Hand-over after the customer visit: corded, tracked robotic pool cleaner

The customer is a consumer brand that sells pool equipment through dealers and has it made under contract. It wants a robot that scrubs and vacuums the floor, walls and waterline of home pools, 40,000 a year.

**Use**
- Pool up to 15 x 7 m, 1.5 m deep on average: every surface once within 2 hours.
- At least 15 m3/h through the filter; it must hold leaves and fine dust, up to 2 kg wet.
- The owner empties the filter without tools and without turning the robot over.
- It must sink by itself and land ready to drive.

**Limits**
- Carton space: 550 x 500 x 400 mm. Dry mass 12.5 kg at most.
- Lifted out full of water: 200 N on the handle. People will also haul it up by its cable: 100 N.
- IP68 at 5 m depth, in chlorinated or lightly salted water at 10 to 35 °C, and left in the sun.

**Given by the brand**
- Its poolside supply: 30 V DC, 180 W. Switching that off is the only stop.
- Its 18 m floating cable: three cores, ending in a plug with an M14 x 1 screw ring. The cable must not twist up.

**Trade**
- Dealers want their own trim on the sides, without new large moulds.
- A dealer must be able to change worn running parts with a screwdriver.
- Cost aim: 240 euros from the factory, without supply and floating cable.

**Maker**
A plastics moulder that assembles pool and garden goods by hand, with straight power drivers. It has no two-shot presses, and machining after moulding is dear there, so it should stay rare.

# The design

**1. What the pool asks for**

Floor and walls come to 105 + 44 × 1.5 = 171 m2. A brushed width of 270 mm at 11 m/min covers 3 m2/min, so one pass takes 57 minutes. The other hour is for turns and overlap.

On a wall, the robot must carry its weight under water by grip alone. I aim for about 6 N: enough to sink, little enough to climb. The hard loads come in air: 200 N on the handle and 100 N on the cable.

**2. One dry block, everything else wet**

Two drive motors and a pump motor need dry rooms. Three separate housings would need three covers, sealed leads between them and three leak tests. I put all three motors and the board in one bowl of PP-GF30.

- The gear motors lie across the robot, back to back; the pump motor stands upright behind them.
- Each gear motor sits in a pod that plugs the bowl's side with a 50 x 2.5 O-ring.
- The cover has a 126 x 3.5 O-ring and six clips. At 5 m, 49 kPa on a radius of 66 mm presses it shut with about 670 N, so the clips have work to do only in air and near the waterline.
- The pod's bearing and lip-seal seats are bored after moulding, in one set-up. No other moulding is machined.

**3. One ring gear drives track and brush**

The front wheel carries an internal gear, module 2 with 56 teeth. A 12-tooth pinion drives it, and an 18-tooth gear takes the brush's power from the same ring.

A separate brush motor loses. The pump takes 24 V × 4.7 A = 113 W and the drives 2 × 24 W, together 161 W. A third drive of the same kind makes 185 W, above the supply's 180, and adds 0.7 kg, another shaft seal and cost.

- Speed: 110 rpm × 12/56 = 23.6 rpm; on the tread's 74 mm radius that is 11 m/min.
- Force: 1 N m × 56/12 / 0.074 m = 63 N a track. Grip gives out long before that.
- The gear motors can give 2.7 N m; the board limits them to 1.1 to spare the acetal pinion. Its tooth then carries 1.1 / 0.012 / cos 20° = 98 N.
- The pinion's middle is 50 mm from the gearbox face and the outer bearing 26 mm, so that bearing takes 98 × 50/26 = 188 N. The 8 mm shaft bends at 98 × 24 / 50 = 47 MPa there.
- The brush turns at 73 rpm, so its 41.5 mm fins sweep 1.75 times as fast as the robot travels.

**4. Tracks without a tensioner**

Each TPU track is moulded as a loop 0.44% shorter than its way round the wheels. I estimate 16 N of pull in each run, and there is no tensioner to clog. Its front curve is the foremost part of the robot, so it meets a wall first.

The rear wheel has half the front wheel's grooves and turns twice as fast. It drives a rear roller whose foam rings carry the rear and scrub: 2 × 49/74 = 1.3 times the travel speed. A fork on the chassis reaches between the track's runs to hold the roller's bushing, which snaps in.

**5. Water: in below, out above**

Water enters a 30 x 166 mm mouth underneath, passes the basket from inside to outside, then the impeller, and leaves through a duct in the lid and two louvres at the upper rear. The jet presses the robot on the wall. I estimate 12 N; against 6 N of weight, tracks and rollers then need a friction of 0.5.

A bag loaded from below would be simpler, but the owner would have to turn over 11 kg plus water. So the lid opens 100 degrees and the basket lifts straight out. Its floor drops open when a catch is pulled.

The impeller is 80 mm across with under 2 mm of tip gap, on the motor's own shaft. I estimate 18 m3/h against 7.3 kPa at 0.26 N m; with seal drag that is 0.29 of the motor's 0.3. The motor loses roughly 28 W as heat (113 W in, 0.29 N m × 293 rad/s = 85 W out), so it hangs on a brass flange that the pumped water cools.

The whole hull is the pump's suction space, so every open seam steals flow from the filter. Ledges, ribs and doors shut the large gaps; the butted seams remain.

**6. Landing on the tracks**

Three closed-cell floats bring the weight down to about 6 N. The largest sits high behind the front panel, two small ones on the chassis floor. The lift therefore acts above the centre of mass and turns the robot upright. The rollers flood through holes, the handle through its open ends.

**7. Two ways to lift it**

The handle is two ASA shells welded into a tube, since a closed tube can't be drawn from a mould. Two 4.2 mm screws hold each end. The grip lies 20 mm ahead of the front one and 39 mm ahead of the rear one, so at 200 N the front one pulls with up to 100 × 39/19 = 205 N. The frame is PP and shrinks unlike ASA, so its wells and holes for these screws are slots, 1.4 mm longer across the robot.

The cable swivel sits 98 mm right of the middle, between two screws at ±126. The nearer one takes 100 × 224/252 = 89 N, so two ribs in the top panel lead the pull to boxed lugs on the frame.

**8. Materials and processes at 40,000 a year**

- Panels, skins and chassis: ASA, moulded, for the sun. The frame that joins them is PP. Lid and ducts: clear PC, so the owner sees dirt.
- Gears and wheels: acetal, which runs wet without grease.
- Soft pieces: without two-shot presses they are separate. The vacuum strip, drain flap and manifold flaps have studs that pull through holes; brush sleeves are stretched onto tubes.
- Roller tubes: sawn PVC pipe. Inlet flap: die-cut EPDM.
- Filter frames: PP, moulded onto their cloth, two fine and two pleated.
- Side inserts: small separate mouldings, so trim changes without touching the skins' moulds.
- Bought: motors, bearings, seals, glands, swivel, and screws in stainless 316.

**9. Cables**

The swivel takes the M14 x 1 plug. An 8 mm lead runs from it through an M16 gland into the block. The lamp has its own sealed M8 plug. The drive motors' leads loop under the board, so the cover lifts far enough to reach the plugs; the pump's plug has a different pitch and fits no drive socket. There are no encoders: motor current and a gyroscope report obstacles and heading, which saves parts.

**Assembly**

1. Fit pods, pump, board and cover to the bowl; clip it, fit the impeller and test for leaks.
2. Hang the block upside down and lower the chassis, with front brush and floats, over it; two screws.
3. Push in the rear roller; add strip, drain flap, doors, guards, bushings and gears.
4. Fit each track together with its two wheels, then discs, screws and covers.
5. Add the frame with its skins and handle, front panel, water tube, manifold and top panel. The frame's screws stand clear of the handle for a straight driver.
6. Drop in the basket; pin on lid and latch.

**Service**

- Filter: latch, lid, lift.
- Track: unclip the side cover and, once their hooks can be released, the wheel covers; take out two screws, and pull off the wheels with the track.

**Check against the brief**

- Size: met, 483 x 445 x 342 mm in a carton space of 550 x 500 x 400. Dry mass: met, 11 kg against 12.5.
- Pool in 2 hours: 57 minutes a pass on paper; to be tested.
- Walls and waterline: to be tested. The needed friction of 0.5 leaves little for algae. At the waterline the nose and its float lose lift, so the robot weighs more than 6 N; the friction needed there must be worked out, and if the tracks can't give it, the floats or the louvres' jet must change.
- 15 m3/h through the filter: **missed**. Seams of about 3,300 mm2 let water past; I estimate 10 m3/h through the inlet, to be measured on the first article. The butted seams must get sealing strips tight enough to bring 15 m3/h through the filter, yet with a way out for the air under the top, though these add parts and labour; the stronger suction loads the pump more, so its flow and torque must be measured with them. The strips aren't in the model that follows, and they hold up its release.
- 2 kg of debris: the door and catch are laid out for 20 N; to be tested. Dust: to be tested.
- Emptying without tools or turning over: met.
- Sinks and lands upright: to be tested with the sealing strips fitted, as 0.6 litres of air caught under the top would carry the whole 6 N.
- 200 N on the handle, 100 N on the cable: to be tested. The swivel turns under 300 N.
- IP68 at 5 m: to be tested. Pump and drive seals are 5 bar types.
- Chlorine, salt, heat and sun: to be tested, acetal, brass and the PP frame above all. C360 brass tends to lose its zinc in such water, so the pump flange needs a dezincification-resistant grade.
- 30 V, 180 W: to be tested, with little to spare. The motors take about 161 W, and 18 m of cable with 1.5 mm2 cores loses some 14 W more, together 175 W. With both drives at the board's limit of 1.2 A, they take 2 × 24 V × 1.2 A = 58 W, and with the pump's full 113 W and the cable's loss the total would reach 187 W. So the board must then chop the pump back to 161 - 58 = 103 W, which would hold the total at 175 W and cost some flow; this control isn't in the model yet. Plug and untwisting: met by the swivel. Stop at the supply: met, as the robot has no battery.
- Dealer's trim: met. Screwdriver service: not shown yet. Tracks, wheels and rear roller need only a screwdriver once the covers are off, but the wheel covers' hooks are square and can't be reached from outside; they need sloped catches or a release opening. The front brush takes longer: the frame's shelf covers its middle screw, so the body must come off first.
- 240 euros: not costed; parts, labour and the sealing strips must be added up before release. The shared ring gear, brushed motors and missing encoders serve it.

Still open: the pump motor has only 0.01 N m in reserve, on an estimate; if the measured torque passes 0.3, it takes flatter blades or a stronger motor. The fine filter's ribs are 3 mm deep and will bow when the cloth clogs, so the board watches the pump's current; the ribs must also become deeper, or the basket's windows get bars behind them. The front brush leaves a 24 mm gap in the middle; the rear roller narrows it to 12. Another lane has to sweep that strip, so the route must be planned for it and timed against the 2 hours.

design.py (build123d, millimetres) builds the pieces and their assembly, and ends with product, the parts list, where each made piece names the folder of its shop programs. Its other words: bodies: what moves as one, the first standing still; joins: how the copies of a body hold; joints: a tree, each at 0 in the pose drawn; after: joints that move first; stops: copies that meet at the end of a range; couples: gears, screws, belts and cables; rolls: how it runs on the floor; springs: their two ends; cables: drawn only; order: each copy with the way it comes from, and how far; show: about six seconds of the product at work; along: threaded on before the wire is fixed; bends: pressed aside as the other moves; limbs: a latch, tab or flap that bends as part of its piece; carries: the load of its use; yearly: how many are made in a year; spec: the ratings, loads, sizes and flows of such a product; drives: what moves each axis; tools: tool points with their payload. Part 1 of 4:

FILE: design.py
"""Corded, tracked pool cleaner: a sealed motor block drives two tracks, a front brush and an axial pump that draws the water through a filter basket."""

import functools
import math

from build123d import *


# The front axle stands over the origin and +x points to the rear. Pieces that turn are built along their own z.
WALL = 3
GAP = 0.3  # seams between mouldings
SLOPE = math.tan(math.radians(0.75))  # usual draft
SHUT_SLOPE = math.tan(math.radians(3.5))  # of the edges at which the halves of a mould shut on each other
CORNER_R, THIN_CORNER_R, RIB_ROOT_R = WALL / 2, 1.2, 0.8  # inside corners between full walls, between thinner ones, and at ribs
GATE_ROOM = 0.8  # left free for a gate's vestige

# Axes
FRONT_Z = 76  # it is drawn standing on the unbent fins of its brush; at work they give, and the front sinks by 2 onto the tracks
REAR_X, REAR_Z = 360, 49
MODULE, SHIFT, BACKLASH, TOOTH_ROOT_R = 2, 0.3, 0.3, 0.6
RING_TEETH, PINION_TEETH, BRUSH_TEETH = 56, 12, 18
PINION_ANGLE, BRUSH_ANGLE = 25, 245  # about the front axle, from the rear over the top
PINION_OFFSET, BRUSH_OFFSET = (MODULE * (RING_TEETH - teeth) / 2 for teeth in (PINION_TEETH, BRUSH_TEETH))
PINION_X, PINION_Z = PINION_OFFSET * math.cos(math.radians(PINION_ANGLE)), FRONT_Z + PINION_OFFSET * math.sin(math.radians(PINION_ANGLE))
BRUSH_X, BRUSH_Z = BRUSH_OFFSET * math.cos(math.radians(BRUSH_ANGLE)), FRONT_Z + BRUSH_OFFSET * math.sin(math.radians(BRUSH_ANGLE))
PUMP_X = 78
HINGE_X, HINGE_Z, HINGE_PIN_D, HINGE_PIN_L = 349.5, 263.7, 4, 25
KNUCKLE_Y, KNUCKLE_W, KNUCKLE_R = 20.5, 14, 4
TAIL_L, TAIL_FRONT = 20, 7  # the tip of the lid's stop, below and before the hinge
LATCH_X, LATCH_Z, LATCH_PIN_D, LATCH_PIN_L = 108, 286.8, 3, 20  # the pins go in from outside, so their ends show
CHEEKS = (123, 132.4)  # carry the latch's pins
LID_OPEN, LATCH_OPEN = 100, 13

# Tracks and wheels; their z runs outward from the track's inner edge
TRACK_Y, TRACK_W = 179, 42
TRACK_RIBS, TRACK_TEETH = 48, 96
FRONT_GROOVES, REAR_GROOVES = 40, 20
FRONT_PITCH_R = 69.8
REAR_PITCH_R = FRONT_PITCH_R * REAR_GROOVES / FRONT_GROOVES
BELT_IN, BELT_OUT, RIB_H = 2.3, 1.2, 3  # the belt's faces from the pitch line, and the ribs' height over the outer one
FRONT_R, REAR_R = FRONT_PITCH_R - BELT_IN, REAR_PITCH_R - BELT_IN  # the belt's inner face
AXLES = math.hypot(REAR_X, FRONT_Z - REAR_Z)
AXLES_ANGLE = -math.degrees(math.atan2(FRONT_Z - REAR_Z, REAR_X))
RUN_ANGLE = math.asin((FRONT_PITCH_R - REAR_PITCH_R) / AXLES)
STRETCH = (1.6, 0.7)  # how far the front and the rear wheel push the track's ends out: 0.44% of its length, about 16 N a run
TRACK_SPAN = AXLES - sum(STRETCH)
WHEEL_W, FLANGE_AT = 39, 36
FRONT_WEB, REAR_WEB = 25, 29
FRONT_WINDOW_R, REAR_WINDOW_R = 52, 22  # the covers hook in here
FRONT_CAP_D, REAR_CAP_D, REAR_CAP_RING_D = 132, 64, 50
STUB_R, STUB_END, BUSH_R = 10, 32, 12.5
GEAR_AT, GEAR_W = 4, 16
INSERT_R = 36  # the brass insert for a wheel weight

# Rollers
BRUSH_R, FRONT_TUBE_D, FRONT_FINS = 41.5, 44, 14  # the fins reach 2 below the tracks, so the floor bends them, with about 5 N
BRUSH_FROM, BRUSH_TO = 12, 147
FRONT_RINGS, RING_TWIST = 6, 12  # the sleeves are rows of rings
ROLLER_R, REAR_TUBE_D, REAR_FINS = REAR_Z, 60, 16
ROLLER_FROM, ROLLER_TO = 6, 168
REAR_RING_W, FOAM_W, INNER_RINGS, OUTER_RINGS = 23.5, 21, 4, 2
TUBE_WALL, PLUG_FLANGE, PLUG_DEEP = 2, 2.5, 16
NOTCH_W, NOTCH_L = 6, 8  # keys each tube to its adapter
FIN_T, FIN_SLIT = 2, 1.5
FRONT_JOURNAL_D, FRONT_HEX, REAR_JOURNAL_D, REAR_HEX = 16, 10, 24, 20
REAR_HEX_AT, REAR_BUSH_D = 18, 29
AXLE_PIN_D, ROLLER_AXLE_L = 8, 388
FLOOD_HOLES, FRONT_FLOOD, REAR_FLOOD = 6, (14, 5.5), (21, 7.5)  # radius and diameter of the holes through which the tubes fill and drain
SUPPORT_Y, SUPPORT_SCREWS = 165, 17

# Side covers: places along the line between the axles
COVER_PEGS, COVER_HOOKS = ((105, 30), (105, -30), (245, 17), (245, -17)), (92, 264)
SOCKET_TO, GUARD_Y = 172, 175

# Chassis
FLOOR_Z, TUB_Y, TUB_FRONT, TUB_REAR = 16, 155.4, -38, 290
TUB_SLOPE = 0.0105
HOOD_R = BRUSH_R + 2
RIM_Z = 112
RIM = [(-90, RIM_Z), (36, RIM_Z), (345, 219), (390, 219)]  # the seam between chassis and body
BAND = [(40, 88), (345, 199), (390, 199)]  # lower edge of the band below that seam
HULL_BOTTOM = [(62, 110), (177, 108), (300, 93), (390, 94)]
HULL_STEP, HULL_CORNER = 5, 40
FORK_Y, FORK_TOP, FORK_BOTTOM, FORK_ROOT = 172.4, 70, 26, 250
FORK_RIB_Y, FORK_RIB_TO = 194, 324  # its ribs reach in between the track's runs, as far back as the wheel
HULL_PANEL, HULL_PANEL_DEEP = [(75, 114), (220, 97)], 4  # the sunk panel in the rear wall: heights and half widths
INLET_X, INLET_W, INLET_L, INLET_TOP, SKIRT_Z = 214, 30, 166, 34, 5
STRIP_PEGS = [(INLET_X + s * 25, y) for s in (-1, 1) for y in (-120, -60, 0, 60, 120)]
DRAIN_PEGS = [(258, y) for y in (-75, -25, 25, 75)]
BLOCK_POSTS, BLOCK_FOOT_Z = [(70, 22), (70, -22)], 47
FRONT_POSTS = [(-31.5, -119), (-39.3, -40), (-39.3, 40), (-31.5, 119)]  # close to the frame's legs, and in front of the handle for the driver
REAR_POSTS, REAR_POST_Z = [(306, 108), (306, -108)], 242
FLOAT_BAY = (48, 112, 38, 118)
DOOR_W, DOOR_TOP = 25, [(20, 126), (25, 143, 4), (52, 140, 8), (61.8, 131.4)]

# Frame and rails. Each row is a cut across the rail: its seam (x, z), its inner edge (x, z), the crest's height over the seam, the corner's width,
# how much of the front or rear bulge it has, how far it rounds down on the inside, and the width of the flat face under the seam.
RAIL_W = 31
RAIL_ROWS = [((1, 283), (29, 274), 5, 2.5, 0.8, 4, 17), ((9, 300), (34, 284), 8, 2, 0.4, 5, 18), ((22, 312), (42, 291), 10, 2, 0.1, 5, 16), ((42, 317), (53, 294), 11, 2, 0, 5, 14),
             ((72, 320), (75, 297), 10.5, 2, 0, 5, 13), ((125, 324.5), (127, 301.5), 10.5, 2, 0, 5, 13), ((180, 329), (182, 306), 10.5, 2, 0, 5, 13), ((210, 331), (210, 308), 10.5, 2, 0, 5, 13),
             ((236, 329.5), (233, 306.5), 10.5, 2, 0, 5, 14), ((262, 323), (256, 302), 10.5, 2, 0, 5, 14), ((286, 315.5), (279, 295.5), 10.5, 2, 0, 5, 13), ((305, 308), (294, 289), 9.5, 2, 0, 4, 12),
             ((319, 297), (302, 282), 8, 2, 0.2, 2, 12), ((328, 280), (306, 274), 5.5, 2.5, 0.55, 0, 14)]
FRONT_LEG = [(66, 34, 9, 0), (102, 34, 9, 0), (140, 36, 8, 0), (178, 38, 6, 2), (215, 38, 4, 3), (250, 34, 3, 4)]  # height, depth, corner, rounding
DECK_X, DECK_Z = 297, 259.2
REAR_LEG = [(DECK_Z - WALL, 24, 3, 0), (232, 24, 3, 0), (200, 24, 3, 0)]
BIB_Z, BIB_CORNER, SHELF_Z, PANEL_CORNER = 72, 46, RIM_Z + WALL, 25
COVER_SCREWS = [(-19, 175), (11, 279), (100, 313), (235, 320), (321, 278)]
SKIN_SCREWS = [(-6, 152), (14, 235), (311, 268)]
TOP_SCREW, TOP_LUG_Z = (30, 126), 261  # behind the handle, for the driver
LUG_DEEP, LUG_LEAN, LUG_RIBS = 21, 0.115, ((6, 168), (22.8, 215))  # the two ribs that tie each lug to the rail: place, and height of the foot
HANDLE_SCREWS = [((6, 158.5), 299), ((25, 161.5), 312)]  # each with the height of its well's floor
HANDLE_PLAY = 1.4  # the wells and their holes are slots, so much longer across the robot, as frame and handle shrink unlike
RAIL_VENTS = [(93, 174, 8, 3.5), (187, 176, 8, 3.5), (293, 169, 3, 2.5)]  # place, length and width
PANEL_HOOK_X, PANEL_HOOK_Y, PANEL_TONGUE_Y = -48, 88, 70

# Skins
SKIN_FRONT, SKIN_REAR = [(-23, 100), (-10, 171), (4, 232), (22, 298)], [(294, 312), (313, 281), (318, 266), (328, 208)]
SKIN_ROWS = [(-30, 226, 252), (26, 235, 268), (70, 241, 277), (121, 247, 284), (176, 253, 290), (261, 261, 298), (335, 268, 302)]  # x, the crease's height, the top edge's height
SKIN_EDGE_Y = 139
INSERT = [(-30, 222), (73, 236), (147, 243, 6), (134, 203, 12), (-30, 167)]
INSERT_BEVEL = [(-30, 222), (73, 237), (154.5, 245, 5), (139, 198, 14), (-30, 164)]
INSERT_PEGS = [(25, 172), (100, 190), (154, 228)]
SKIN_RIB = [(285, 296), (289.5, 290.9), (294, 288.6), (299.5, 284.2), (304, 278.5), (305.3, 267), (308, 257)]  # follows the rail's edge, and shuts the gap between lid and rail
SKIN_FOOT_FROM = -14  # from here to the door a ledge shuts the gap between the skin and the chassis's rim

# Top: heights of its middle line, its crown and half width
CANOPY = [(-10, 276), (5, 283), (30, 293), (67, 301), (120, 308), (176, 315), (240, 321), (288, 321), (322, 312), (362, 296)]
CROWN, CANOPY_Y = 1500, 143
PANEL_TO, TOP_PANEL_TO, LATCH_TO, LATCH_ARM_TO, LID_FROM = 5, 66, 91, 118, 94.6
TOP_EDGE_Z = 268
TOP_WING = [(PANEL_TO, 265.6), (25.2, 265.6), (25.5, 261.4), (27.1, 261.4), (29, 270), (PANEL_TO, 270)]  # shuts the gap between top panel, rail and skin
TOP_DECK_Z, CATCH_Z, CATCH_SLOPE = 274, 272, 0.21  # the catch leans, so that a pull on the lid doesn't turn the latch
WIRE_D, COIL_R, COIL_PITCH, COIL_TURNS, SPRING_Y = 0.8, 2.3, 0.9, 3, 139
SPRING_LEGS, SPRING_FOOT = ((11, 9.5), (229, 10.3)), 3  # direction and length of each leg
HANDLE_TOP = [(-34, 308), (-33, 318), (0, 349), (11, 331)], [(-34, 308), (-33, 318), (2, 352), (11, 335)]  # poles of the grip's section and of the raised ends', front to rear
HANDLE_BOTTOM = [(-34, 308), (-28, 297), (4, 319), (11, 331)], [(-34, 308), (-28, 297), (6, 321), (11, 335)]
HANDLE_Y, HANDLE_STEP, HANDLE_WALL = 176.5, (126, 133), 2.6
HANDLE_RIBS_FROM = 110
HANDLE_LAND = 0.8  # the lower shell ends blunt, so far short of the rear seam
HUMP_Y = 83  # half the width of the top panel's raised middle
NOSE_FACET = [(-18, 119, 267), (-22, 146, 248), (PANEL_TO, 149, 268)]  # three points of the bevel on the front panel's upper corner
STRIP, STRIP_FROM = [(89, 61), (74, 128, 5), (-74, 128, 5), (-89, 61)], 70.5
LAMP_SLOT, LAMP_Z = [(32, 196, 1.5), (39, 208, 1.5), (-39, 208, 1.5), (-32, 196, 1.5)], 202
LAMP_FRONT, LAMP_BACK, LAMP_Y, LAMP_H, LENS_WALL = -40, -20, 46, 15, 2.2
LAMP_SCREWS = [(y, LAMP_Z + s * 20) for y in (-38, 0, 38) for s in (-1, 1)]
LAMP_BOARD_X, LAMP_CABLE_Y, LAMP_POST_Y = -30, 12, 36
FRONT_FLOAT = [(52, 229, 4), (52, 180, 4), (70, 180, 4), (70, 132, 5), (122, 132, 5), (122, 250, 5), (108, 262, 5)]  # its right half
FLOAT_BACK, FLOAT_PEG_TO = 18, -18
FLOAT_PEGS = [(s * y, z) for y, z in ((70, 241), (96, 160)) for s in (-1, 1)]
SWIVEL, SWIVEL_Z = (35, 98), 278  # it sits where the cable enters the body, not in line on the cable
SOCKET_THREAD = (14, 1, 13, 6)  # for the ring of the floating cable's plug: diameter, pitch, from and to
LOUVRE, LOUVRE_SCREW = [(300, 62, 4), (338, 42, 3), (333, 124, 4), (300, 124, 4)], (291, 84)
SLATS, SLAT_FACE, SLAT_T = (310, 318, 326), [(-0.3, 4), (-7.5, -12)], 2.3  # their places, their front face about the lid's top, and their width along the robot
DUCT_Z, DUCT_TO, DUCT_WELL_Z, DUCT_SCREWS = 264, 346.5, 292, [(178, 82), (178, -82), (305, 22), (305, -22)]

# Motor block, all
BOWL_X, BOWL_R, BOWL_BOTTOM, BOWL_TOP, BOWL_RIM_R = 58, 64, 61, 170, 74
SOCKET_Y, POD_R, GEARBOX_Y, NOSE_Y, NOSE_R = 82, 25, 141, 177, 11.3
POD_EARS, POD_EAR_R, POD_ANGLE = (-75, 75), 35, 45
GEARBOX_D, GEARBOX_L, CAN_L, GEARBOX_PCD, GEARBOX_BOSS = 42, 50, 67, 32, 25
SHAFT_D, SHAFT_FLAT, SEAL_D, SEAL_W, BEARING_D = 8, 7, 18, 7, 16
PUMP_D, PUMP_L, PUMP_PCD, PUMP_BOSS, PUMP_FACE_Z = 57, 92, 44, 22, 165
FLANGE_BORE, FLANGE_RECESS, FLANGE_HOLE = 12, 2.5, 4.5
FLANGE_D, FLANGE_T, HUB_D, HUB_H, HUB_GROOVE = 56, 5, 28, 24, (25, 8, 10.7)
PUMP_SEAT = 2 * SEAL_W + 0.5  # for two lip seals, with grease between them
IMPELLER_R, IMPELLER_Z, IMPELLER_H, BLADES, BLADE_ANGLE = 40, 199, 24, 4, 12
BLADE_W, BLADE_T, BLADE_EDGE = 28, 3, 0.9  # at 2800 rpm: 18 m3/h against 7.3 kPa, with 0.26 N m
LEAD_IN = math.tan(math.radians(20))  # of the bores that O-rings are pushed into
COVER_RAMP, POD_RAMP, HUB_RAMP = 2.6, 1.8, 1.8  # their lengths; each opens wider than its ring
COVER_GLAND, POD_GLAND = COVER_RAMP + 5, POD_RAMP + 3.8  # the depths of the mouths in which the rings lie
GLAND_R = 0.8  # at the bottom of those mouths
DUCT_R, TUBE_TOP, MOUTH_X, MANIFOLD_Y, MANIFOLD_TOP = IMPELLER_R + 1.5, 246, 131, 48, 293
MANIFOLD_SCREW, FLAP_MIDDLE, FLAP_Z, FLAP_SPAN = (52, 56), 88, 270, 28
LEAD_GLAND, LAMP_SOCKET = (20, 28), (26, -28)
SEAT_PRESS = 0.05  # how tight bearing and lip seal sit
SEAL_HEAD_D, SCREW_RING, SCREW_GROOVE = 9, (4.5, 1), (7.3, 0.75)  # a sealing screw's head, its O-ring, and the groove for it under the head
BOARD_Z, BOARD_HOLES = 143, [(-52, 0), (-8, 50), (-8, -50)]  # about the bowl's middle
BOARD_R, BOARD_NOTCH_R, BOARD_TO = 58, 32, 8
PLUGS = {"supply": (-38, 28), "lamp": (-38, -28), "left": (-23, -16), "right": (-23, 16), "pump": (-23, 0)}
PUMP_PLUG_PITCH = 5  # JST NV; the gear motors' plugs are JST VH
CLIPS, CLIP_W, LEDGE_Y = 6, 8, 75.2
CLIP_ANGLE = 8  # of the first clip, which so lies beside the gates of housing and cover
TAPPED, SHAFT_TAP, TERMINAL_R, TERMINAL_L = 8, 12, 14, 5
LEAD_D, LAMP_CABLE_D, PLUG_BEND = 8, 4, 15.5

# Filter basket, all
BASKET_X, BASKET_L, BASKET_W, BASKET_BOTTOM, BASKET_TOP = 213, 142, 252, 30, 254
BASKET_SLOPE, BASKET_WALL = 0.023, 2.5
CHIMNEY_TOP, FLAP_X, FLAP_STUDS, FLAP_T, FLAP_HOLE = 64, INLET_X - INLET_W / 2 - 7.2, (-60, 0, 60), 1.5, 3
CLOTH_T, CLOTH_EDGE = 0.5, 1.5
SEAL_TRAVEL = 2.4  # how far the lid's duct bends the seal's lip down
DOOR_PIVOT, DOOR_OPEN, DOOR_HINGE_Y = (-62, BASKET_BOTTOM - 4), 90, 100  # the hinge pins reach outward from there
KEEPER_Z, CATCH_W, CATCH_DEEP, CATCH_OPEN = 58, 22, 1.6, 5
PANEL_DEEP, PANEL_H = 8.5, BASKET_TOP - BASKET_BOTTOM - 2.9

# Screws for plastics: (shank, pilot hole, clearance hole, boss)
S29, S35, S42 = (2.9, 2.3, 3.3, 6.5), (3.5, 2.8, 4, 7.5), (4.2, 3.4, 4.6, 9)
TAPPING_HEADS = {2.9: (2.75, 2.4), 3.5: (3.3, 2.9), 4.2: (4, 3.5)}  # radius, height


# ---------------------------------------------------------------- sketches and drafted features

def polar(r, angle):
    return r * math.cos(math.radians(angle)), r * math.sin(math.radians(angle))


def outline(points, grow=0.0):
    """A closed line of straights in XY through (x, y) or (x, y, corner radius), moved outward by grow."""
    spots = [Vector(*p[:2]) for p in points]
    hand = math.copysign(1, sum(a.cross(b).Z for a, b in zip(spots, spots[1:] + spots[:1])))
    corners = []
    for k, p in enumerate(points):
        a, b = (spots[k] - spots[k - 1]).normalized(), (spots[(k + 1) % len(spots)] - spots[k]).normalized()
        turn = math.atan2(a.cross(b).Z, a.dot(b))
        out = Vector(a.Y + b.Y, -a.X - b.X).normalized() * hand
        tip, convex = spots[k] + out * (grow / math.cos(turn / 2)), math.copysign(1, turn * hand)
        r = max(p[2] + grow * convex, 0.3) if len(p) > 2 and p[2] else 0
        back = r * math.tan(abs(turn) / 2)
        corners.append((tip - a * back, tip - out * (convex * r * (1 / math.cos(turn / 2) - 1)), tip + b * back, r))
    edges = []
    for (start, middle, end, r), following in zip(corners, corners[1:] + corners[:1]):
        edges += ([Edge.make_three_point_arc(start, middle, end)] if r else []) + [Edge.make_line(end, following[0])]
    return Wire(edges)


def oblong(x0, x1, y0, y1, r=0):
    return [(x0, y0, r), (x1, y0, r), (x1, y1, r), (x0, y1, r)]


def hexagon(flats):
    return [polar(flats / math.sqrt(3), 60 * k) for k in range(6)]


def both_sides(points):
    """An outline that is symmetric about y = 0, from its half on +y."""
    return [*points, *((p[0], -p[1], *p[2:]) for p in points[::-1] if p[1])]


def half_section(*points):
    """The sketch of a turned shape: (radius, z) or (radius, z, corner radius)."""
    return Face(Plane.XZ * outline(points))


def drafted(points, root, tip, slope=SLOPE, grow=0.0, plane=Plane.XY):
    """An outline drawn from root to tip along the plane's normal; it shrinks on the way by slope."""
    wires = [outline(points, grow - slope * abs(z - root)).moved(Location((0, 0, z))) for z in (root, tip)]
    return Solid.make_loft([w.moved(plane.location) for w in wires], ruled=True)


def post(at, d, start, end, slope=SLOPE, plane=Plane.XY):
    """A round boss or hole, d across at start; it grows toward end by slope."""
    base = Plane(plane.from_local_coords((*at, start)), z_dir=plane.z_dir * math.copysign(1, end - start))
    return Solid.make_cone(d / 2, d / 2 + slope * abs(end - start), abs(end - start), base) if slope else Solid.make_cylinder(d / 2, abs(end - start), base)


def slot_post(at, d, start, end, slope=SLOPE):
    """As post, but longer by HANDLE_PLAY across the robot."""
    def level(z):
        r, half = d / 2 + slope * abs(z - start), HANDLE_PLAY / 2
        sides = [Edge.make_line((r, -half), (r, half)), Edge.make_three_point_arc((r, half), (0, half + r), (-r, half))]
        return Wire([*sides, *(side.rotate(Axis.Z, 180) for side in sides)]).moved(Location((*at, z)))
    return Solid.make_loft([level(start), level(end)], ruled=True)


def brick(x0, x1, y0, y1, z0, z1):
    return Solid.make_box(x1 - x0, y1 - y0, z1 - z0, Plane((x0, y0, z0)))


def around(shape, count, start=0.0):
    return [shape.rotate(Axis.Z, start + 360 * k / count) for k in range(count)]


def pair(*shapes):
    """The shapes, and their mirror images on the other side of the robot."""
    return [*shapes, *(s.mirror(Plane.XZ) for s in shapes)]


def inside_corners(part, shortest=0.0, bend=55):
    """The edges at which two faces of a part meet in an inside corner, turning by more than bend degrees."""
    normals, corners = {}, ShapeList()
    for face in part.faces():
        for edge in (edge for edge in face.edges() if edge.length > shortest):
            normal = face.normal_at(edge @ 0.5)
            if edge in normals and normal.get_angle(normals[edge]) > bend and normal.cross(normals[edge]).dot(edge % 0.5) < 0:
                corners.append(edge)
            normals[edge] = normal
    return corners


def blend(cuts, creases=()):
    """A smooth solid through flat sections; each is a closed chain of Bézier curves, given by their poles. It has an edge at the sections that creases numbers."""
    cuts = [[[Vector(p) for p in curve] for curve in cut] for cut in cuts]
    bounds = [0, *creases, len(cuts) - 1]
    faces = [face for a, b in zip(bounds, bounds[1:]) for face in patches(cuts[a:b + 1])]
    ends = [Face(Wire([Edge.make_bezier(*curve) for curve in cut])) for cut in (cuts[0], cuts[-1])]
    return Solid(Shell(faces + ends))


def patches(cuts):
    steps = [(b[0][0] - a[0][0]).length for a, b in zip(cuts, cuts[1:])]

    def spans(points):
        chords = [(b - a) / step for a, b, step in zip(points, points[1:], steps)]
        ways = [(a * t + b * s) / (s + t) for a, b, s, t in zip(chords, chords[1:], steps, steps[1:])]
        ways = [chords[0] * 2 - ways[0], *ways, chords[-1] * 2 - ways[-1]] if ways else chords * 2
        return [[a, a + u * (step / 3), b - v * (step / 3), b] for a, b, u, v, step in zip(points, points[1:], ways, ways[1:], steps)]

    return [Face.make_bezier_surface(list(patch)) for strip in zip(*cuts) for patch in zip(*map(spans, zip(*strip)))]


def straights(points):
    return list(zip(points, points[1:] + points[:1]))


SIDE = Plane((0, 0, 0), (1, 0, 0), (0, -1, 0))  # sketches of (x, z); its normal is -y
FACE = Plane.YZ  # sketches of (y, z); its normal is +x


def athwart(points, y0, y1, slope=0.0, grow=0.0):
    """A side outline (x, z) drawn across the robot from y0 to y1."""
    return drafted(points, -y0, -y1, slope, grow, SIDE)


def peg(at, d, y0, y1, slope=SLOPE):
    """A boss or hole across the robot at (x, z)."""
    return post(at, d, -y0, -y1, slope, SIDE)


def teeth(count, z, grow=0.0, addendum=1.0, dedendum=1.25):
    """The outline of an involute gear at height z, with a tooth on +x."""
    pressure, pitch_r = math.radians(20), MODULE * count / 2
    base_r, involute = pitch_r * math.cos(pressure), lambda a: math.tan(a) - a
    tip_r, root_r = (pitch_r + MODULE * (SHIFT + h) + grow for h in (addendum, -dedendum))
    half = (MODULE * (math.pi / 4 + SHIFT * math.tan(pressure)) + grow) / pitch_r + involute(pressure)
    low = max(base_r, root_r + 0.4)
    flank = [(r, math.degrees(half - involute(math.acos(base_r / max(r, base_r))))) for r in (root_r, low, (low + tip_r) / 2, tip_r)]
    edges = []
    for k in range(count):
        up, down, following = ([Vector(*polar(r, 360 * n / count + s * a), z) for r, a in flank] for n, s in ((k, -1), (k, 1), (k + 1, -1)))
        edges += [Edge.make_line(*up[:2]), Edge.make_three_point_arc(*up[1:]), Edge.make_line(up[3], down[3]),
                  Edge.make_three_point_arc(*down[:0:-1]), Edge.make_line(down[1], down[0]), Edge.make_line(down[0], following[0])]
    return Wire(edges)


# ---------------------------------------------------------------- tracks and wheels

def track_place(part):
    """A place on the track's pitch line, as a part of its length from the nose: x along the belt, y outward."""
    run, wrap = TRACK_SPAN * math.cos(RUN_ANGLE), math.pi / 2 + RUN_ANGLE
    half = FRONT_PITCH_R * wrap + run + REAR_PITCH_R * (math.pi - wrap)
    s, hand = 2 * half * min(part, 1 - part), 1 if part <= 0.5 else -1
    along = min(max(s - FRONT_PITCH_R * wrap, 0), run)
    turn = min(s / FRONT_PITCH_R, wrap) + max(s - FRONT_PITCH_R * wrap - run, 0) / REAR_PITCH_R
    r = FRONT_PITCH_R + (REAR_PITCH_R - FRONT_PITCH_R) * along / run
    return Location((TRACK_SPAN * along / run - r * math.cos(turn), hand * r * math.sin(turn), 0), 90 - hand * math.degrees(turn))


def track_loop(offset):
    """The face inside the track's pitch line, moved outward by offset."""
    way, front, rear = Vector(math.sin(RUN_ANGLE), math.cos(RUN_ANGLE)), FRONT_PITCH_R + offset, REAR_PITCH_R + offset
    a, b = way * front, Vector(TRACK_SPAN, 0) + way * rear
    c, d = Vector(b.X, -b.Y), Vector(a.X, -a.Y)
    return Face(Wire([Edge.make_line(a, b), Edge.make_three_point_arc(b, (TRACK_SPAN + rear, 0), c), Edge.make_line(c, d), Edge.make_three_point_arc(d, (-front, 0), a)]))


def along_track(shape, count, shift, base):
    """A closed line that repeats a shape (along, outward) round the track; between them it follows the belt at base."""
    edges = []
    for k in range(count):
        here, following = ([(track_place((n + shift) / count % 1) * Location((*p, 0))).position for p in shape] for n in (k, k + 1))
        between = (track_place((k + shift + 0.5) / count % 1) * Location((0, base, 0))).position
        straight = (between - (here[-1] + following[0]) / 2).length < 0.01
        edges += [*map(Edge.make_line, here, here[1:]), Edge.make_line(here[-1], following[0]) if straight else Edge.make_three_point_arc(here[-1], between, following[0])]
    return Wire(edges)


def make_track():
    """At its free length, which is shorter than the way round the wheels. It is moulded in the shape in which it lies, not as a round ring"""
    crest = BELT_OUT + RIB_H
    tread = along_track([(-5, BELT_OUT - 0.1), (-2, crest), (0, crest - 0.5), (2, crest), (5, BELT_OUT - 0.1)], TRACK_RIBS, 0.5, BELT_OUT)
    cogs = along_track([(-2.9, -BELT_IN), (-1.7, -BELT_IN - 5), (1.7, -BELT_IN - 5), (2.9, -BELT_IN)], TRACK_TEETH, 0, -BELT_IN)
    with BuildPart() as track:
        extrude(Face(tread, [cogs]), TRACK_W, (0, 0, 1))
        extrude(track_loop(0.25 - BELT_IN).moved(Location((0, 0, FLANGE_AT - GAP))), TRACK_W, (0, 0, 1), mode=Mode.SUBTRACT)  # runs on the wheels' flanges
    return track.part


def wheel_rim(r, web):
    """Half section of a wheel's rim, flange and web; r is the track's inner face."""
    floor, inside = r - 5.6, r - 8.4
    return [(inside + 0.1, 1), (floor - 0.4, 1), (floor, FLANGE_AT), (r - 0.1, FLANGE_AT), (r - 0.1, WHEEL_W), (inside + 0.2, WHEEL_W), (inside, web + WALL)], inside


def wheel_lugs(r, count):
    return around(drafted([(r - 6.5, -1.75), (r, -1.6), (r, 1.6), (r - 6.5, 1.75)], FLANGE_AT + 0.5, 1, 0.01, -0.2), count, 180 / count)


def make_front_wheel():
    rim, inside = wheel_rim(FRONT_R, FRONT_WEB)
    bore, top = BUSH_R + 0.15, FRONT_WEB + WALL
    window = [(26, -7, 4), (FRONT_WINDOW_R - 6, -21, 4), (FRONT_WINDOW_R, -9), (FRONT_WINDOW_R, 9), (FRONT_WINDOW_R - 6, 21, 4), (26, 7, 4)]
    spoke = drafted(oblong(bore + 1.5, inside + 1, -1, 1), top - 1, top + 2.8).fuse(post((INSERT_R, 0), 8.4, top + 4, top - 1))
    gear = Solid.make_loft([teeth(RING_TEETH, z, grow, 1.15, 0.85) for z, grow in ((0, 0.27), (FRONT_WEB, 0))], ruled=True)
    with BuildPart() as wheel:
        revolve(half_section((inside - 6, 1), *rim[1:-1], (inside, top, CORNER_R), (bore + 2.6, top, CORNER_R), (bore + 2.5, STUB_END - 1), (bore, STUB_END - 1), (bore + 0.3, 1.5), (bore + 0.8, 1), (bore + 2.8, 1),
                             (bore + 3.1, FRONT_WEB, CORNER_R), (inside - 6, FRONT_WEB)), Axis.Z)
        add(around(spoke, 4, 45))
        add(around(drafted(window, FRONT_WEB - 1, top + 1, 0), 4) + around(post((INSERT_R, 0), 5, top + 4, FRONT_WEB - 1, 0), 4, 45), mode=Mode.SUBTRACT)
        add(wheel_lugs(FRONT_R, FRONT_GROOVES), clean=False)
        add(gear - post((0, 0), 60, -1, top, 0), clean=False, mode=Mode.SUBTRACT)
    return wheel.part


def make_rear_wheel():
    rim, inside = wheel_rim(REAR_R, REAR_WEB)
    hub, top, seat = REAR_HEX / 2 + 3.7, REAR_WEB + WALL, FLANGE_AT - WALL
    with BuildPart() as wheel:
        revolve(half_section(*rim, (hub, top), (hub - 0.2, FLANGE_AT), (S42[2] / 2, FLANGE_AT), (S42[2] / 2, REAR_HEX_AT), (hub - 0.2, REAR_HEX_AT), (hub, REAR_WEB), (inside - 0.25, REAR_WEB)), Axis.Z)
        add(drafted(hexagon(REAR_HEX + 0.1), seat, REAR_HEX_AT - 1, -SLOPE), mode=Mode.SUBTRACT)
        add(wheel_lugs(REAR_R, REAR_GROOVES))
        add(around(drafted(oblong(hub + 2, REAR_WINDOW_R, -4.5, 4.5), REAR_WEB - 1, top + 1, 0), 4), mode=Mode.SUBTRACT)
    return wheel.part


def cap_hook(r, web, width):
    """An arm that reaches through a wheel's window and catches behind its web."""
    barb, root = web - 0.1, WHEEL_W + 2.3
    side = [(r - 2.4, root), (r + 0.9, root), (r + 0.7, WHEEL_W - 1.5), (r - 0.1, web + WALL + 0.3), (r - 0.1, barb), (r + 0.75, barb), (r + 0.75, barb - 0.6), (r - 0.9, barb - 2.8), (r - 1.9, barb - 2.8)]
    return athwart(side, -width, width) & drafted(oblong(0, r + 5, -width / 2, width / 2), root + 1, 0)


def wheel_cap(d, r, web, width, ring=0):
    edge, crown = WHEEL_W + 2.4, WHEEL_W + 4.6
    groove = [(ring / 2 + 0.5, crown - 0.5), (ring / 2, crown - 1.2), (ring / 2 - 0.5, crown - 0.4)] if ring else []
    with BuildPart() as cap:
        with BuildSketch(Plane.XZ):
            with BuildLine():
                top = Polyline((0, crown - 2.4), (d / 4, crown - 2.4), (d / 2 - 3.6, edge - 1.2), (d / 2 - 3, WHEEL_W), (d / 2, WHEEL_W), (d / 2 - 0.1, edge - 0.2), (d / 2 - 1.2, edge + 0.9), *groove)
                TangentArc((0, crown), top @ 1, tangent=(1, 0))
                Line((0, crown), top @ 0)
            make_face()
        revolve(axis=Axis.Z)
        add(around(cap_hook(r, web, width), 2))
        add(around(drafted(oblong(r - 2.2, r + 0.1, -width / 2, width / 2), edge, web + 0.5, 0.016), 2, 90))  # pilots
    return cap.part


def make_front_wheel_cover():
    return wheel_cap(FRONT_CAP_D, FRONT_WINDOW_R, FRONT_WEB, 12)


def make_rear_wheel_cover():
    return wheel_cap(REAR_CAP_D, REAR_WINDOW_R, REAR_WEB, 8, REAR_CAP_RING_D)


def stub_r(z):
    return STUB_R + 0.01 * (STUB_END - z)


def make_front_bushing():
    """Keyed to the lugs of the chassis's stub; its flange is the wheel's inner thrust face."""
    with BuildPart() as bush:
        revolve(half_section((stub_r(-1.5) + 0.25, -1.5), (16, -1.5), (16, 0.7), (BUSH_R + 0.3, 0.7), (BUSH_R, STUB_END - 0.6), (BUSH_R - 0.5, STUB_END), (STUB_R + 0.25, STUB_END)), Axis.Z)
        add(brick(-13, 13, -1.6, 1.6, -2, 0.8) - post((0, 0), 2, -3, 2, 0), mode=Mode.SUBTRACT)
    return bush.part


def make_retaining_disc():
    with BuildPart() as disc:
        revolve(half_section((S42[2] / 2, STUB_END - 2.5), (STUB_R - 3.2, STUB_END - 2.5), (STUB_R - 2.7, STUB_END), (BUSH_R + 0.3, STUB_END), (BUSH_R + 0.4, STUB_END - 0.7), (22, STUB_END - 0.7),
                             (22, STUB_END + 1.6), (20.5, STUB_END + 2.6), (5, STUB_END + 2.6), (4.8, STUB_END + 0.5), (S42[2] / 2, STUB_END + 0.5)), Axis.Z)
        add(around(drafted(oblong(STUB_R - 3.6, STUB_R - 0.3, -1.4, 1.4), STUB_END + 0.2, STUB_END - 2.3), 2, 90))  # keys
    return disc.part


@functools.cache
def make_right_guard():
    """Closes the ring gear on the inside and keeps the track from creeping inward."""
    with BuildPart() as guard:
        revolve(half_section((stub_r(-4) + 0.2, 0), (63.5, 0), (63.7, -3), (66, -3), (65.9, 2.5, 1.5), (stub_r(-4) + 0.2, 2.5)), Axis.Z)
        add([post(polar(BRUSH_OFFSET, -BRUSH_ANGLE), 23, -1, 4, 0), post(polar(PINION_OFFSET, -PINION_ANGLE), 2 * NOSE_R + 0.6, -1, 4, 0), brick(-13.2, 13.2, -1.7, 1.7, -1, 4)], mode=Mode.SUBTRACT)
    return guard.part


def make_left_guard():
    return mirror(make_right_guard(), Plane.XZ)


def cover_hook(x, way):
    """An arm that reaches through the chassis's side and catches behind it."""
    barb, root = TUB_Y - WALL + 0.2 - TRACK_Y, TRACK_W + 0.5
    side = [(-2.6, root), (1, root), (0, barb), (0.9, barb), (0.9, barb - 0.6), (-0.7, barb - 3.5), (-1.8, barb - 3.5)]
    return athwart([(x + way * u, z) for u, z in side], -10, 10) & drafted(oblong(x - 8, x + 8, -5.5, 5.5), root + 1, barb - 5)


def side_cover_body(t):
    def level(inset, z):
        front, rear = (r / math.cos(RUN_ANGLE) - inset - t for r in (FRONT_R, REAR_R))
        return outline([(0, front), (0, -front), (AXLES, -rear), (AXLES, rear)]).moved(Location((0, 0, z)))
    body = Solid.make_loft([level(0.1, FLANGE_AT + 0.3 - t), level(0.3, TRACK_W - 0.8 - 0.8 * t), level(10, TRACK_W + 1.6 - t)], ruled=True)
    return body.cut(post((0, 0), 2 * (FRONT_R + 0.7 + t), 30, 50), post((AXLES, 0), 2 * (REAR_R + 1.8 + t), 30, 50)).solids().sort_by(SortBy.VOLUME)[-1]


def make_side_cover():
    tip = SOCKET_TO - 10 - TRACK_Y
    with BuildPart() as cover:
        add(side_cover_body(0) & drafted(oblong(0, AXLES, -65.6, 65.6), FLANGE_AT, 50))  # blunt horns
        add(side_cover_body(2.4), mode=Mode.SUBTRACT)
        add([drafted(oblong(80, 300, y - 0.8, y + 0.8), TRACK_W, FLANGE_AT + 0.5) for y in (-10, 10)])
        add([post(at, 9, tip, TRACK_W, 0.01) for at in COVER_PEGS])
        add([post(at, 6, tip - 1, TRACK_W - 0.9, -0.01) for at in COVER_PEGS], mode=Mode.SUBTRACT)
        add([cover_hook(x, way) for x, way in zip(COVER_HOOKS, (-1, 1))])
    return cover.part


def gear_blank(count):
    return Solid.make_loft([teeth(count, z, grow - BACKLASH / 2) for z, grow in ((0, 0.08), (GEAR_W, -0.08))], ruled=True)


def make_drive_pinion():
    with BuildPart() as pinion:
        add(gear_blank(PINION_TEETH))
        revolve(half_section((6.2, -1), (8.3, -1), (8.05, GEAR_W - 2.5), (6.45, GEAR_W - 2.5)), Axis.Z, mode=Mode.SUBTRACT)
        add(post((0, 0), 8.06, GEAR_W - WALL, -1, 0.01) - athwart([(3.03, GEAR_W - WALL + 0.5), (3.2, -2), (6, -2), (6, GEAR_W)], -5, 5), mode=Mode.SUBTRACT)  # 8 mm shaft with a flat
        add(post((0, 0), 4.3, 0, GEAR_W, 0), mode=Mode.SUBTRACT)
    return pinion.part


def make_brush_gear():
    with BuildPart() as gear:
        add(gear_blank(BRUSH_TEETH))
        fillet(inside_corners(gear), TOOTH_ROOT_R)
        revolve(half_section((7.8, -1), (14.2, -1), (13.9, GEAR_W - 2.5, THIN_CORNER_R), (8.1, GEAR_W - 2.5, THIN_CORNER_R)), Axis.Z, mode=Mode.SUBTRACT)
        add(drafted(hexagon(FRONT_HEX + 0.1), GEAR_W - WALL, -1, -SLOPE), mode=Mode.SUBTRACT)
        add(post((0, 0), S35[2], 0, GEAR_W, 0), mode=Mode.SUBTRACT)
    return gear.part


# ---------------------------------------------------------------- rollers

def roller_tube(d, length):
    with BuildPart() as tube:
        with BuildSketch():
            Circle(d / 2)
            Circle(d / 2 - TUBE_WALL, mode=Mode.SUBTRACT)
        extrude(amount=length)
        with BuildSketch(Plane.YZ):
            with Locations((0, length)):
                SlotOverall(2 * NOTCH_L, NOTCH_W, 90)
        extrude(amount=d, mode=Mode.SUBTRACT)
    return tube.part


FRONT_TUBE_L, REAR_TUBE_L = BRUSH_TO - BRUSH_FROM, ROLLER_TO - ROLLER_FROM
FRONT_RING_W, FOAM_FROM = FRONT_TUBE_L / FRONT_RINGS, ROLLER_FROM + INNER_RINGS * REAR_RING_W


def make_front_tube():
    return roller_tube(FRONT_TUBE_D, FRONT_TUBE_L)


def make_rear_tube():
    return roller_tube(REAR_TUBE_D, REAR_TUBE_L)


def spigot(tube_d, flange_r):
    """Half section of a flange on z = 0 and of the skirt below it that is cemented into a tube, from the skirt's inside to the flange's top."""
    r = tube_d / 2 - TUBE_WALL - 0.04
    return [(r - 2.7, 0), (r - 2.4, -PLUG_DEEP), (r - 0.9, -PLUG_DEEP), (r - 0.17, 1.5 - PLUG_DEEP), (r, 0), (flange_r, 0), (flange_r - 0.1, PLUG_FLANGE)]


def tube_key(tube_d):
    return drafted(oblong(tube_d / 2 - TUBE_WALL - 1, tube_d / 2 - 0.6, -NOTCH_W / 2, NOTCH_W / 2), 0.5, NOTCH_W / 2 - NOTCH_L + 0.2, grow=-0.05)


def flood_holes(r, d):
    return around(post((r, 0), d, -1, PLUG_FLANGE + 1, 0), FLOOD_HOLES, 180 / FLOOD_HOLES)


def make_front_adapter():
    r, shoulder = FRONT_JOURNAL_D / 2, TRACK_Y + GEAR_AT - BRUSH_TO
    end = shoulder + GEAR_W - WALL
    with BuildPart() as adapter:
        revolve(half_section((0, shoulder - 2.5), (r - 3.1, shoulder - 2.5), (r - 2.7, 0), *spigot(FRONT_TUBE_D, FRONT_TUBE_D / 2 + 3), (r + 0.15, PLUG_FLANGE), (r - 0.15, shoulder - 0.5), (r - 0.6, shoulder), (0, shoulder)), Axis.Z)
        add([drafted(hexagon(FRONT_HEX), end, shoulder - 1, -SLOPE), tube_key(FRONT_TUBE_D)])
        add([post((0, 0), S35[1], end, shoulder - 3, -0.01), *flood_holes(*FRONT_FLOOD)], mode=Mode.SUBTRACT)
    return adapter.part


def make_rear_adapter():
    """The axle ends in a hub inside its journal."""
    r, bore, shoulder = REAR_JOURNAL_D / 2, AXLE_PIN_D / 2 + 0.08, TRACK_Y + REAR_HEX_AT - ROLLER_TO
    hub = [(bore, shoulder - 2.5), (bore + 0.12, shoulder - 15), (bore + 1, shoulder - 16), (bore + 2.1, shoulder - 16), (bore + 2.3, shoulder - 2.5)]
    end = shoulder + FLANGE_AT - WALL - REAR_HEX_AT
    with BuildPart() as adapter:
        revolve(half_section((0, shoulder - 2.5), *hub, (r - 3, shoulder - 2.5), (r - 2.6, 0), *spigot(REAR_TUBE_D, REAR_TUBE_D / 2 + 3), (r + 0.15, PLUG_FLANGE), (r - 0.12, shoulder), (0, shoulder)), Axis.Z)
        add([drafted(hexagon(REAR_HEX), end, shoulder - 1, -SLOPE), tube_key(REAR_TUBE_D)])
        add(around(post((6.9, 0), 4.4, end, shoulder, -SLOPE), 6), mode=Mode.SUBTRACT)
        add([post((0, 0), S42[1], end, shoulder - 1, -0.01), *flood_holes(*REAR_FLOOD)], mode=Mode.SUBTRACT)
    return adapter.part

def roller_plug(tube_d, flange_r, flood):
    """The inner end of a roller half; it turns on the steel pin or axle that passes through it."""
    bore, flange = AXLE_PIN_D / 2 + 0.08, PLUG_FLANGE
    with BuildPart() as plug:
        revolve(half_section((bore, 0.8 - PLUG_DEEP), (bore + 0.8, -PLUG_DEEP), (bore + 2.2, -PLUG_DEEP), (bore + 2.6, 0), *spigot(tube_d, flange_r), (bore + 0.7, flange), (bore + 0.18, flange - 0.5)), Axis.Z)
        add(around(drafted(oblong(bore + 1.5, tube_d / 2 - TUBE_WALL - 1.5, -0.9, 0.9), flange - 1, 3.5 - PLUG_DEEP), FLOOD_HOLES))
        add(flood_holes(*flood), mode=Mode.SUBTRACT)
    return plug.part


def make_front_plug():
    return roller_plug(FRONT_TUBE_D, FRONT_TUBE_D / 2 + 3, FRONT_FLOOD)


def make_rear_plug():
    with BuildPart() as plug:
        add(roller_plug(REAR_TUBE_D, REAR_TUBE_D / 2 + 6, REAR_FLOOD))
        revolve(half_section((REAR_TUBE_D / 2 + 2.5, 1), (REAR_TUBE_D / 2 + 5.5, 1), (REAR_TUBE_D / 2 + 5.3, ROLLER_FROM - 0.3, 1.2), (REAR_TUBE_D / 2 + 2.7, ROLLER_FROM - 0.3, 1)), Axis.Z)  # thrust rim
    return plug.part


def make_roller_axle():
    """Runs from one adapter to the other and keeps the rear roller's halves in line."""
    return dowel(AXLE_PIN_D, ROLLER_AXLE_L)


def brush_ring(tube_d, r, fins, width, twist=0.0):
    """A soft ring with one row of fins."""
    hub = tube_d / 2 + 2.5
    blade = outline([(hub - 1, -FIN_T * 0.6), (r - 0.02, -FIN_T * 0.4), (r - 0.02, FIN_T * 0.4), (hub - 1, FIN_T * 0.6)])
    with BuildPart() as ring:
        with BuildSketch():
            Circle(hub)
            Circle(0.978 * tube_d / 2, mode=Mode.SUBTRACT)  # stretched on
        extrude(amount=width)
        add(around(Solid.make_loft([blade, blade.moved(Location((0, 0, width - FIN_SLIT), twist))], ruled=True), fins))
    return ring.part


def make_right_brush_ring():
    return brush_ring(FRONT_TUBE_D, BRUSH_R, FRONT_FINS, FRONT_RING_W, -RING_TWIST)


def make_left_brush_ring():
    return brush_ring(FRONT_TUBE_D, BRUSH_R, FRONT_FINS, FRONT_RING_W, RING_TWIST)


def make_rear_brush_ring():
    return brush_ring(REAR_TUBE_D, ROLLER_R, REAR_FINS, REAR_RING_W)


def make_foam_ring():
    with BuildPart() as ring:
        revolve(half_section((REAR_TUBE_D / 2 - 1, 0), (ROLLER_R, 0), (ROLLER_R - 0.3, FOAM_W, 1.5), (REAR_TUBE_D / 2 - 0.7, FOAM_W)), Axis.Z)
    return ring.part


def make_rear_bushing():
    r, length = REAR_JOURNAL_D / 2 + 0.15, TRACK_Y + REAR_HEX_AT - ROLLER_TO - PLUG_FLANGE - 0.6
    with BuildPart() as bush:
        revolve(half_section((r + 0.15, 0), (REAR_BUSH_D / 2 + 2.5, 0), (REAR_BUSH_D / 2 + 2.5, 1.5), (REAR_BUSH_D / 2 + 0.1, 1.5), (REAR_BUSH_D / 2 - 0.14, length - 0.5), (REAR_BUSH_D / 2 - 0.6, length), (r - 0.11, length)), Axis.Z)
    return bush.part


def make_brush_support():
    """The front brush's outer bearing, screwed to the chassis's cheek."""
    r = FRONT_JOURNAL_D / 2 + 0.15
    with BuildPart() as support:
        add(drafted([(SUPPORT_SCREWS + 6, -5, 4), (SUPPORT_SCREWS + 6, 5, 4), (0, 14, 14), (-SUPPORT_SCREWS - 6, 5, 4), (-SUPPORT_SCREWS - 6, -5, 4), (0, -14, 14)], 0, WALL))
        revolve(half_section((0, -15), (r + 2.5, -15), (r + 2.8, 0.5), (r + 2.5, 16), (0, 16)), Axis.Z)
        revolve(half_section((0, -15), (r + 0.7, -15), (r + 0.16, -14.5), (r - 0.14, 16), (0, 16)), Axis.Z, mode=Mode.SUBTRACT)
        with GridLocations(2 * SUPPORT_SCREWS, 0, 2, 1):
            Cylinder(S35[2] / 2, 4 * WALL, mode=Mode.SUBTRACT)
    return support.part


def make_middle_support():
    """Hangs under the hood between the front brush's halves, and holds their pin; y runs up."""
    half, r = BRUSH_FROM - PLUG_FLANGE - GAP, 27
    upper = [(AXLE_PIN_D / 2 - 0.03, 2.8), (AXLE_PIN_D / 2 + 0.03, half), (6.6, half), (6.8, 1.3, THIN_CORNER_R), (r - 2.5, 1.3, THIN_CORNER_R), (r - 2.3, half), (r - 0.2, half), (r, 0)]
    with BuildPart() as support:
        revolve(half_section(*both_sides(upper)), Axis.Z)
        add(post((-4, 0), 9, -r + 1.5, -HOOD_R, 0, Plane.XZ))
        add(drafted([(-17, r - 7), (10, r - 3), (0, HOOD_R), (-12, HOOD_R)], -1.4, 1.4, 0) - post((0, 0), 2 * r - 2, -2, 2, 0))
        add(post((-4, 0), S42[1], -HOOD_R, -r + 0.5, -0.01, Plane.XZ), mode=Mode.SUBTRACT)
    return support.part


# ---------------------------------------------------------------- the body's surfaces

def side_y(x, z):
    """The side bulges in plan and leans in toward the tracks."""
    return 193 - (x - 165) ** 2 / 2330 - (360 - z) ** 2 / 3000


def front_x(y, z):
    return -64 + 0.115 * (z - 100) + 0.00035 * (z - 100) ** 2 + y * y / 1170


def brow_x(y, z):
    """The front panel's upper facet."""
    return -44 + 0.55 * (z - 231) + y * y / 2200


def rear_x(y, z):
    return 362 - 0.18 * (z - 216) - y * y / 1900


def hull_x(y, z):
    return 352 + 0.175 * (z - 185) - y * y / 2400


def height(rows, x, column=1):
    """The height at x of a line of straights through rows."""
    a, b = next(((a, b) for a, b in zip(rows, rows[1:]) if x <= b[0]), rows[-2:])
    return a[column] + (b[column] - a[column]) * (x - a[0]) / (b[0] - a[0])


def poles(curve, start, end):
    a, middle, b = (Vector(curve(t)) for t in (start, (start + end) / 2, end))
    return [a, middle * 2 - (a + b) / 2, b]


def parabola(curve, start, end):
    return Edge.make_bezier(*poles(curve, start, end))


def behind(surface, u, v, way):
    """The solid that a curved face sweeps along way."""
    rows = [poles(lambda b: poles(lambda a: surface(a, b), *u)[k], *v) for k in range(3)]
    return Solid.extrude(Face.make_bezier_surface(rows), way)


def side_layer(inset, depth):
    return behind(lambda x, z: (x, side_y(x, z) - inset, z), (-95, 395), (55, 352), (0, -depth, 0))


@functools.cache
def between_sides(inset):
    return side_layer(inset, 420) & side_layer(inset, 420).mirror(Plane.XZ)


def behind_front(inset, surface=front_x, depth=160):
    return behind(lambda y, z: (surface(y, z) + inset, y, z), (-195, 195), (50, 305), (depth, 0, 0))


def before_rear(inset):
    return behind(lambda y, z: (rear_x(y, z) - inset, y, z), (-240, 240), (40, 345), (-330, 0, 0))


def above(line, lift=0.0):
    """All that lies over a line (x, z) of the side view."""
    return athwart([*((x, z + lift, *r) for x, z, *r in line), (line[-1][0], 400), (line[0][0], 400)], -260, 260)


def below(line, lift=0.0):
    return athwart([*((x, z + lift) for x, z, *_ in line), (line[-1][0], 0), (line[0][0], 0)], -260, 260)


def plan(z, side_inset, rear, rear_inset, along, across):
    """The hull's outline at height z, with rounded rear corners."""
    x = 340
    for _ in range(4):
        y = side_y(x, z) - side_inset
        x = rear(y, z) - rear_inset
    edges = [parabola(lambda v: (rear(v, z) - rear_inset, v, z), across - y, y - across)]
    for s in (1, -1):
        flank = lambda u: (u, s * (side_y(u, z) - side_inset), z)
        edges += [Edge.make_bezier((rear(y - across, z) - rear_inset, s * (y - across), z), (x, s * y, z), flank(x - along)), parabola(flank, x - along, 30)]
    return Wire([*edges, Edge.make_line((30, side_y(30, z) - side_inset, z), (30, side_inset - side_y(30, z), z))])


def rail_rows():
    rows = []
    for z, depth, corner, dip in FRONT_LEG:
        x = -20
        for _ in range(4):
            x = front_x(side_y(x, z), z) + 3.5
        rows.append(((x, z), (x + depth, z), 3.5, corner, 1, dip, 19.5))
    rows += RAIL_ROWS
    for z, depth, corner, dip in REAR_LEG:
        x = 335
        for _ in range(4):
            x = rear_x(side_y(x, z), z) - 5.8
        rows.append(((x, z), (x - depth, z), 5.8, corner, 1170 / 1900, dip, 15))
    return rows


def rail_cut(row):
    """For one cut across the rail: the point at y and d out from the seam, the seam's y, the crest's d at any y, and the rail's depth."""
    seam, inner, crest, _, bulge, _, _ = row
    way, edge = (Vector(seam) - Vector(inner)).normalized(), side_y(*seam)
    return lambda y, d: Vector(seam[0] + way.X * d, y, seam[1] + way.Y * d), edge, lambda y: crest + bulge * (edge ** 2 - y * y) / 1170, math.dist(seam, inner)


def hood_line(row, t):
    """The frame's outside (t = 0) or inside from seam to seam."""
    at, edge, crest, _ = rail_cut(row)
    corner, dip = row[3], row[5]
    start = edge - t * math.hypot(corner, crest(edge - corner)) / crest(edge - corner)
    knee, shoulder, ridge, inner = min(edge - corner - 0.8 * t, start - 0.3), edge - 17, edge - 22, edge - RAIL_W - 1.5
    on = lambda y, drop=0.0: at(y, crest(y) - t - drop)
    half = [[at(start, 0), on(knee), on(shoulder)], poles(on, shoulder, ridge), [on(ridge), on(inner + 3 + t), on(inner, dip)]]
    return [*half, poles(lambda y: on(y, dip), inner, -inner), *([Vector(p.X, -p.Y, p.Z) for p in curve] for curve in half)]


@functools.cache
def hood():
    """Front wall, top and rear wall as one sheet, from which the frame is cut."""
    lines = [(hood_line(row, 0), hood_line(row, WALL)) for row in rail_rows()]
    return blend([*outside, *inside, (outside[0][0], inside[0][0]), (outside[4][0], inside[4][0])] for outside, inside in lines)


def rail_wall():
    cuts = []
    for row in rail_rows()[1:-2]:
        at, edge, crest, depth = rail_cut(row)
        top = crest(edge - RAIL_W) - 1.6 - 0.4 * row[5]
        y = lambda d, inset: side_y(at(0, d).X, at(0, d).Z) - inset
        cuts.append(straights([at(y(d, inset), d) for d, inset in ((top, RAIL_W + 0.8), (top, RAIL_W - WALL), (-depth, RAIL_W - WALL), (-depth, RAIL_W + 0.8))]))
    (front, low), (rear, high) = LUG_RIBS
    toe = rear - LUG_LEAN * (TOP_LUG_Z - high)
    wing = drafted([(-60, 95), (-24, 95), (2, 123), (2, 140), (-60, 140)], SHELF_Z, RIM_Z, 0.05) & between_sides(RAIL_W - 1.5)  # joins the shelf, and takes its outer screw
    slot = drafted([(-90, 90), (-47, 90), (-47, 103), (-39.6, 118), (-39.6, 200), (-90, 200)], RIM_Z - 1, 139)  # lets the core reach behind the front wall
    edge = [(-90, RIM_Z), (-5, RIM_Z), (front - 2.3, low), (front + 3, low), (toe, high), (toe + WALL, high), (rear + WALL, TOP_LUG_Z), (rear + 12, TOP_LUG_Z + 12), (60, 80), (-90, 80)]  # and under the lug's ribs
    return blend(cuts).fuse(wing).cut(slot, athwart(edge, 90, 200))


def rail_corners(t):
    """The room that the rails' upper front corners take, t under their outside."""
    cuts = []
    for row in rail_rows()[4:12]:
        line, (at, edge, _, depth) = hood_line(row, t), rail_cut(row)
        feet = [line[0][0], at(edge, -depth), at(-edge, -depth), line[4][0]]
        cuts.append([*line, *zip(feet, feet[1:])])
    return blend(cuts)


def top_lug():
    """Takes the pull of the cable from the top panel: a boss on a closed cell, whose two ribs run down the rail's inner wall. The rear one leans with that wall's edge."""
    (x, y), ((front, long), (rear, short)), top, low = TOP_SCREW, LUG_RIBS, TOP_LUG_Z, TOP_LUG_Z - LUG_DEEP
    gusset = lambda *edge: drafted([(y - 1.1 - LUG_DEEP * SHUT_SLOPE, top), (y - 1.1, low), *edge, (160, edge[-1][1]), (160, top)], -10, 50, 0, 0, FACE) & between_sides(RAIL_W - 1.5)
    rib = athwart([(front - 1.4, top), (front + 1.2, top), (front + 2.1, long), (front - 2.3, long)], 110, 160)
    web = athwart([(front, top + 1), (rear + 0.3, top + 1), (rear + 0.3, low), (front + 3.8, low, 3), (front + 3.8 - (low - 190) * SHUT_SLOPE, 190), (front, 190)], 110, 160)
    web &= drafted([(110, top + 1), (y + 2.4, top + 1), (y + 3.3, 180), (110, 180)], -10, 50, 0, 0, FACE)
    flange = athwart([(rear, top), (rear + WALL, top), (rear + WALL - 90 * LUG_LEAN, top - 90), (rear - 90 * LUG_LEAN, top - 90)], 110, 160)
    neck = drafted(oblong(rear + 0.2, x, y - 0.7, y + 3), top, low, 0.009)
    return post(TOP_SCREW, S42[3] + 1, top, low, -SLOPE).fuse(neck, rib.fuse(web) & gusset((135, long)), flange & gusset((y + 4, low), (143, short)))


def front_opening(gap=0.0):
    """The room between the rails, down to the shelf."""
    y = side_y(-40, SHELF_Z + PANEL_CORNER) - RAIL_W
    half = [(y - 3, SHELF_Z, PANEL_CORNER), (y + 8, 160), (y + 70, 400)]
    return drafted([*half, *((-p[0], *p[1:]) for p in half[::-1])], 420, -100, 0, -gap, FACE) & between_sides(RAIL_W + gap)


def bib_corner():
    """What is cut from the frame's lower front corner."""
    y = side_y(-36, RIM_Z)
    return drafted([(-20, BIB_Z), (y - 3, BIB_Z, BIB_CORNER), (y + 9, 140), (220, 140), (220, 40), (-20, 40)], 60, -100, 0, 0, FACE)
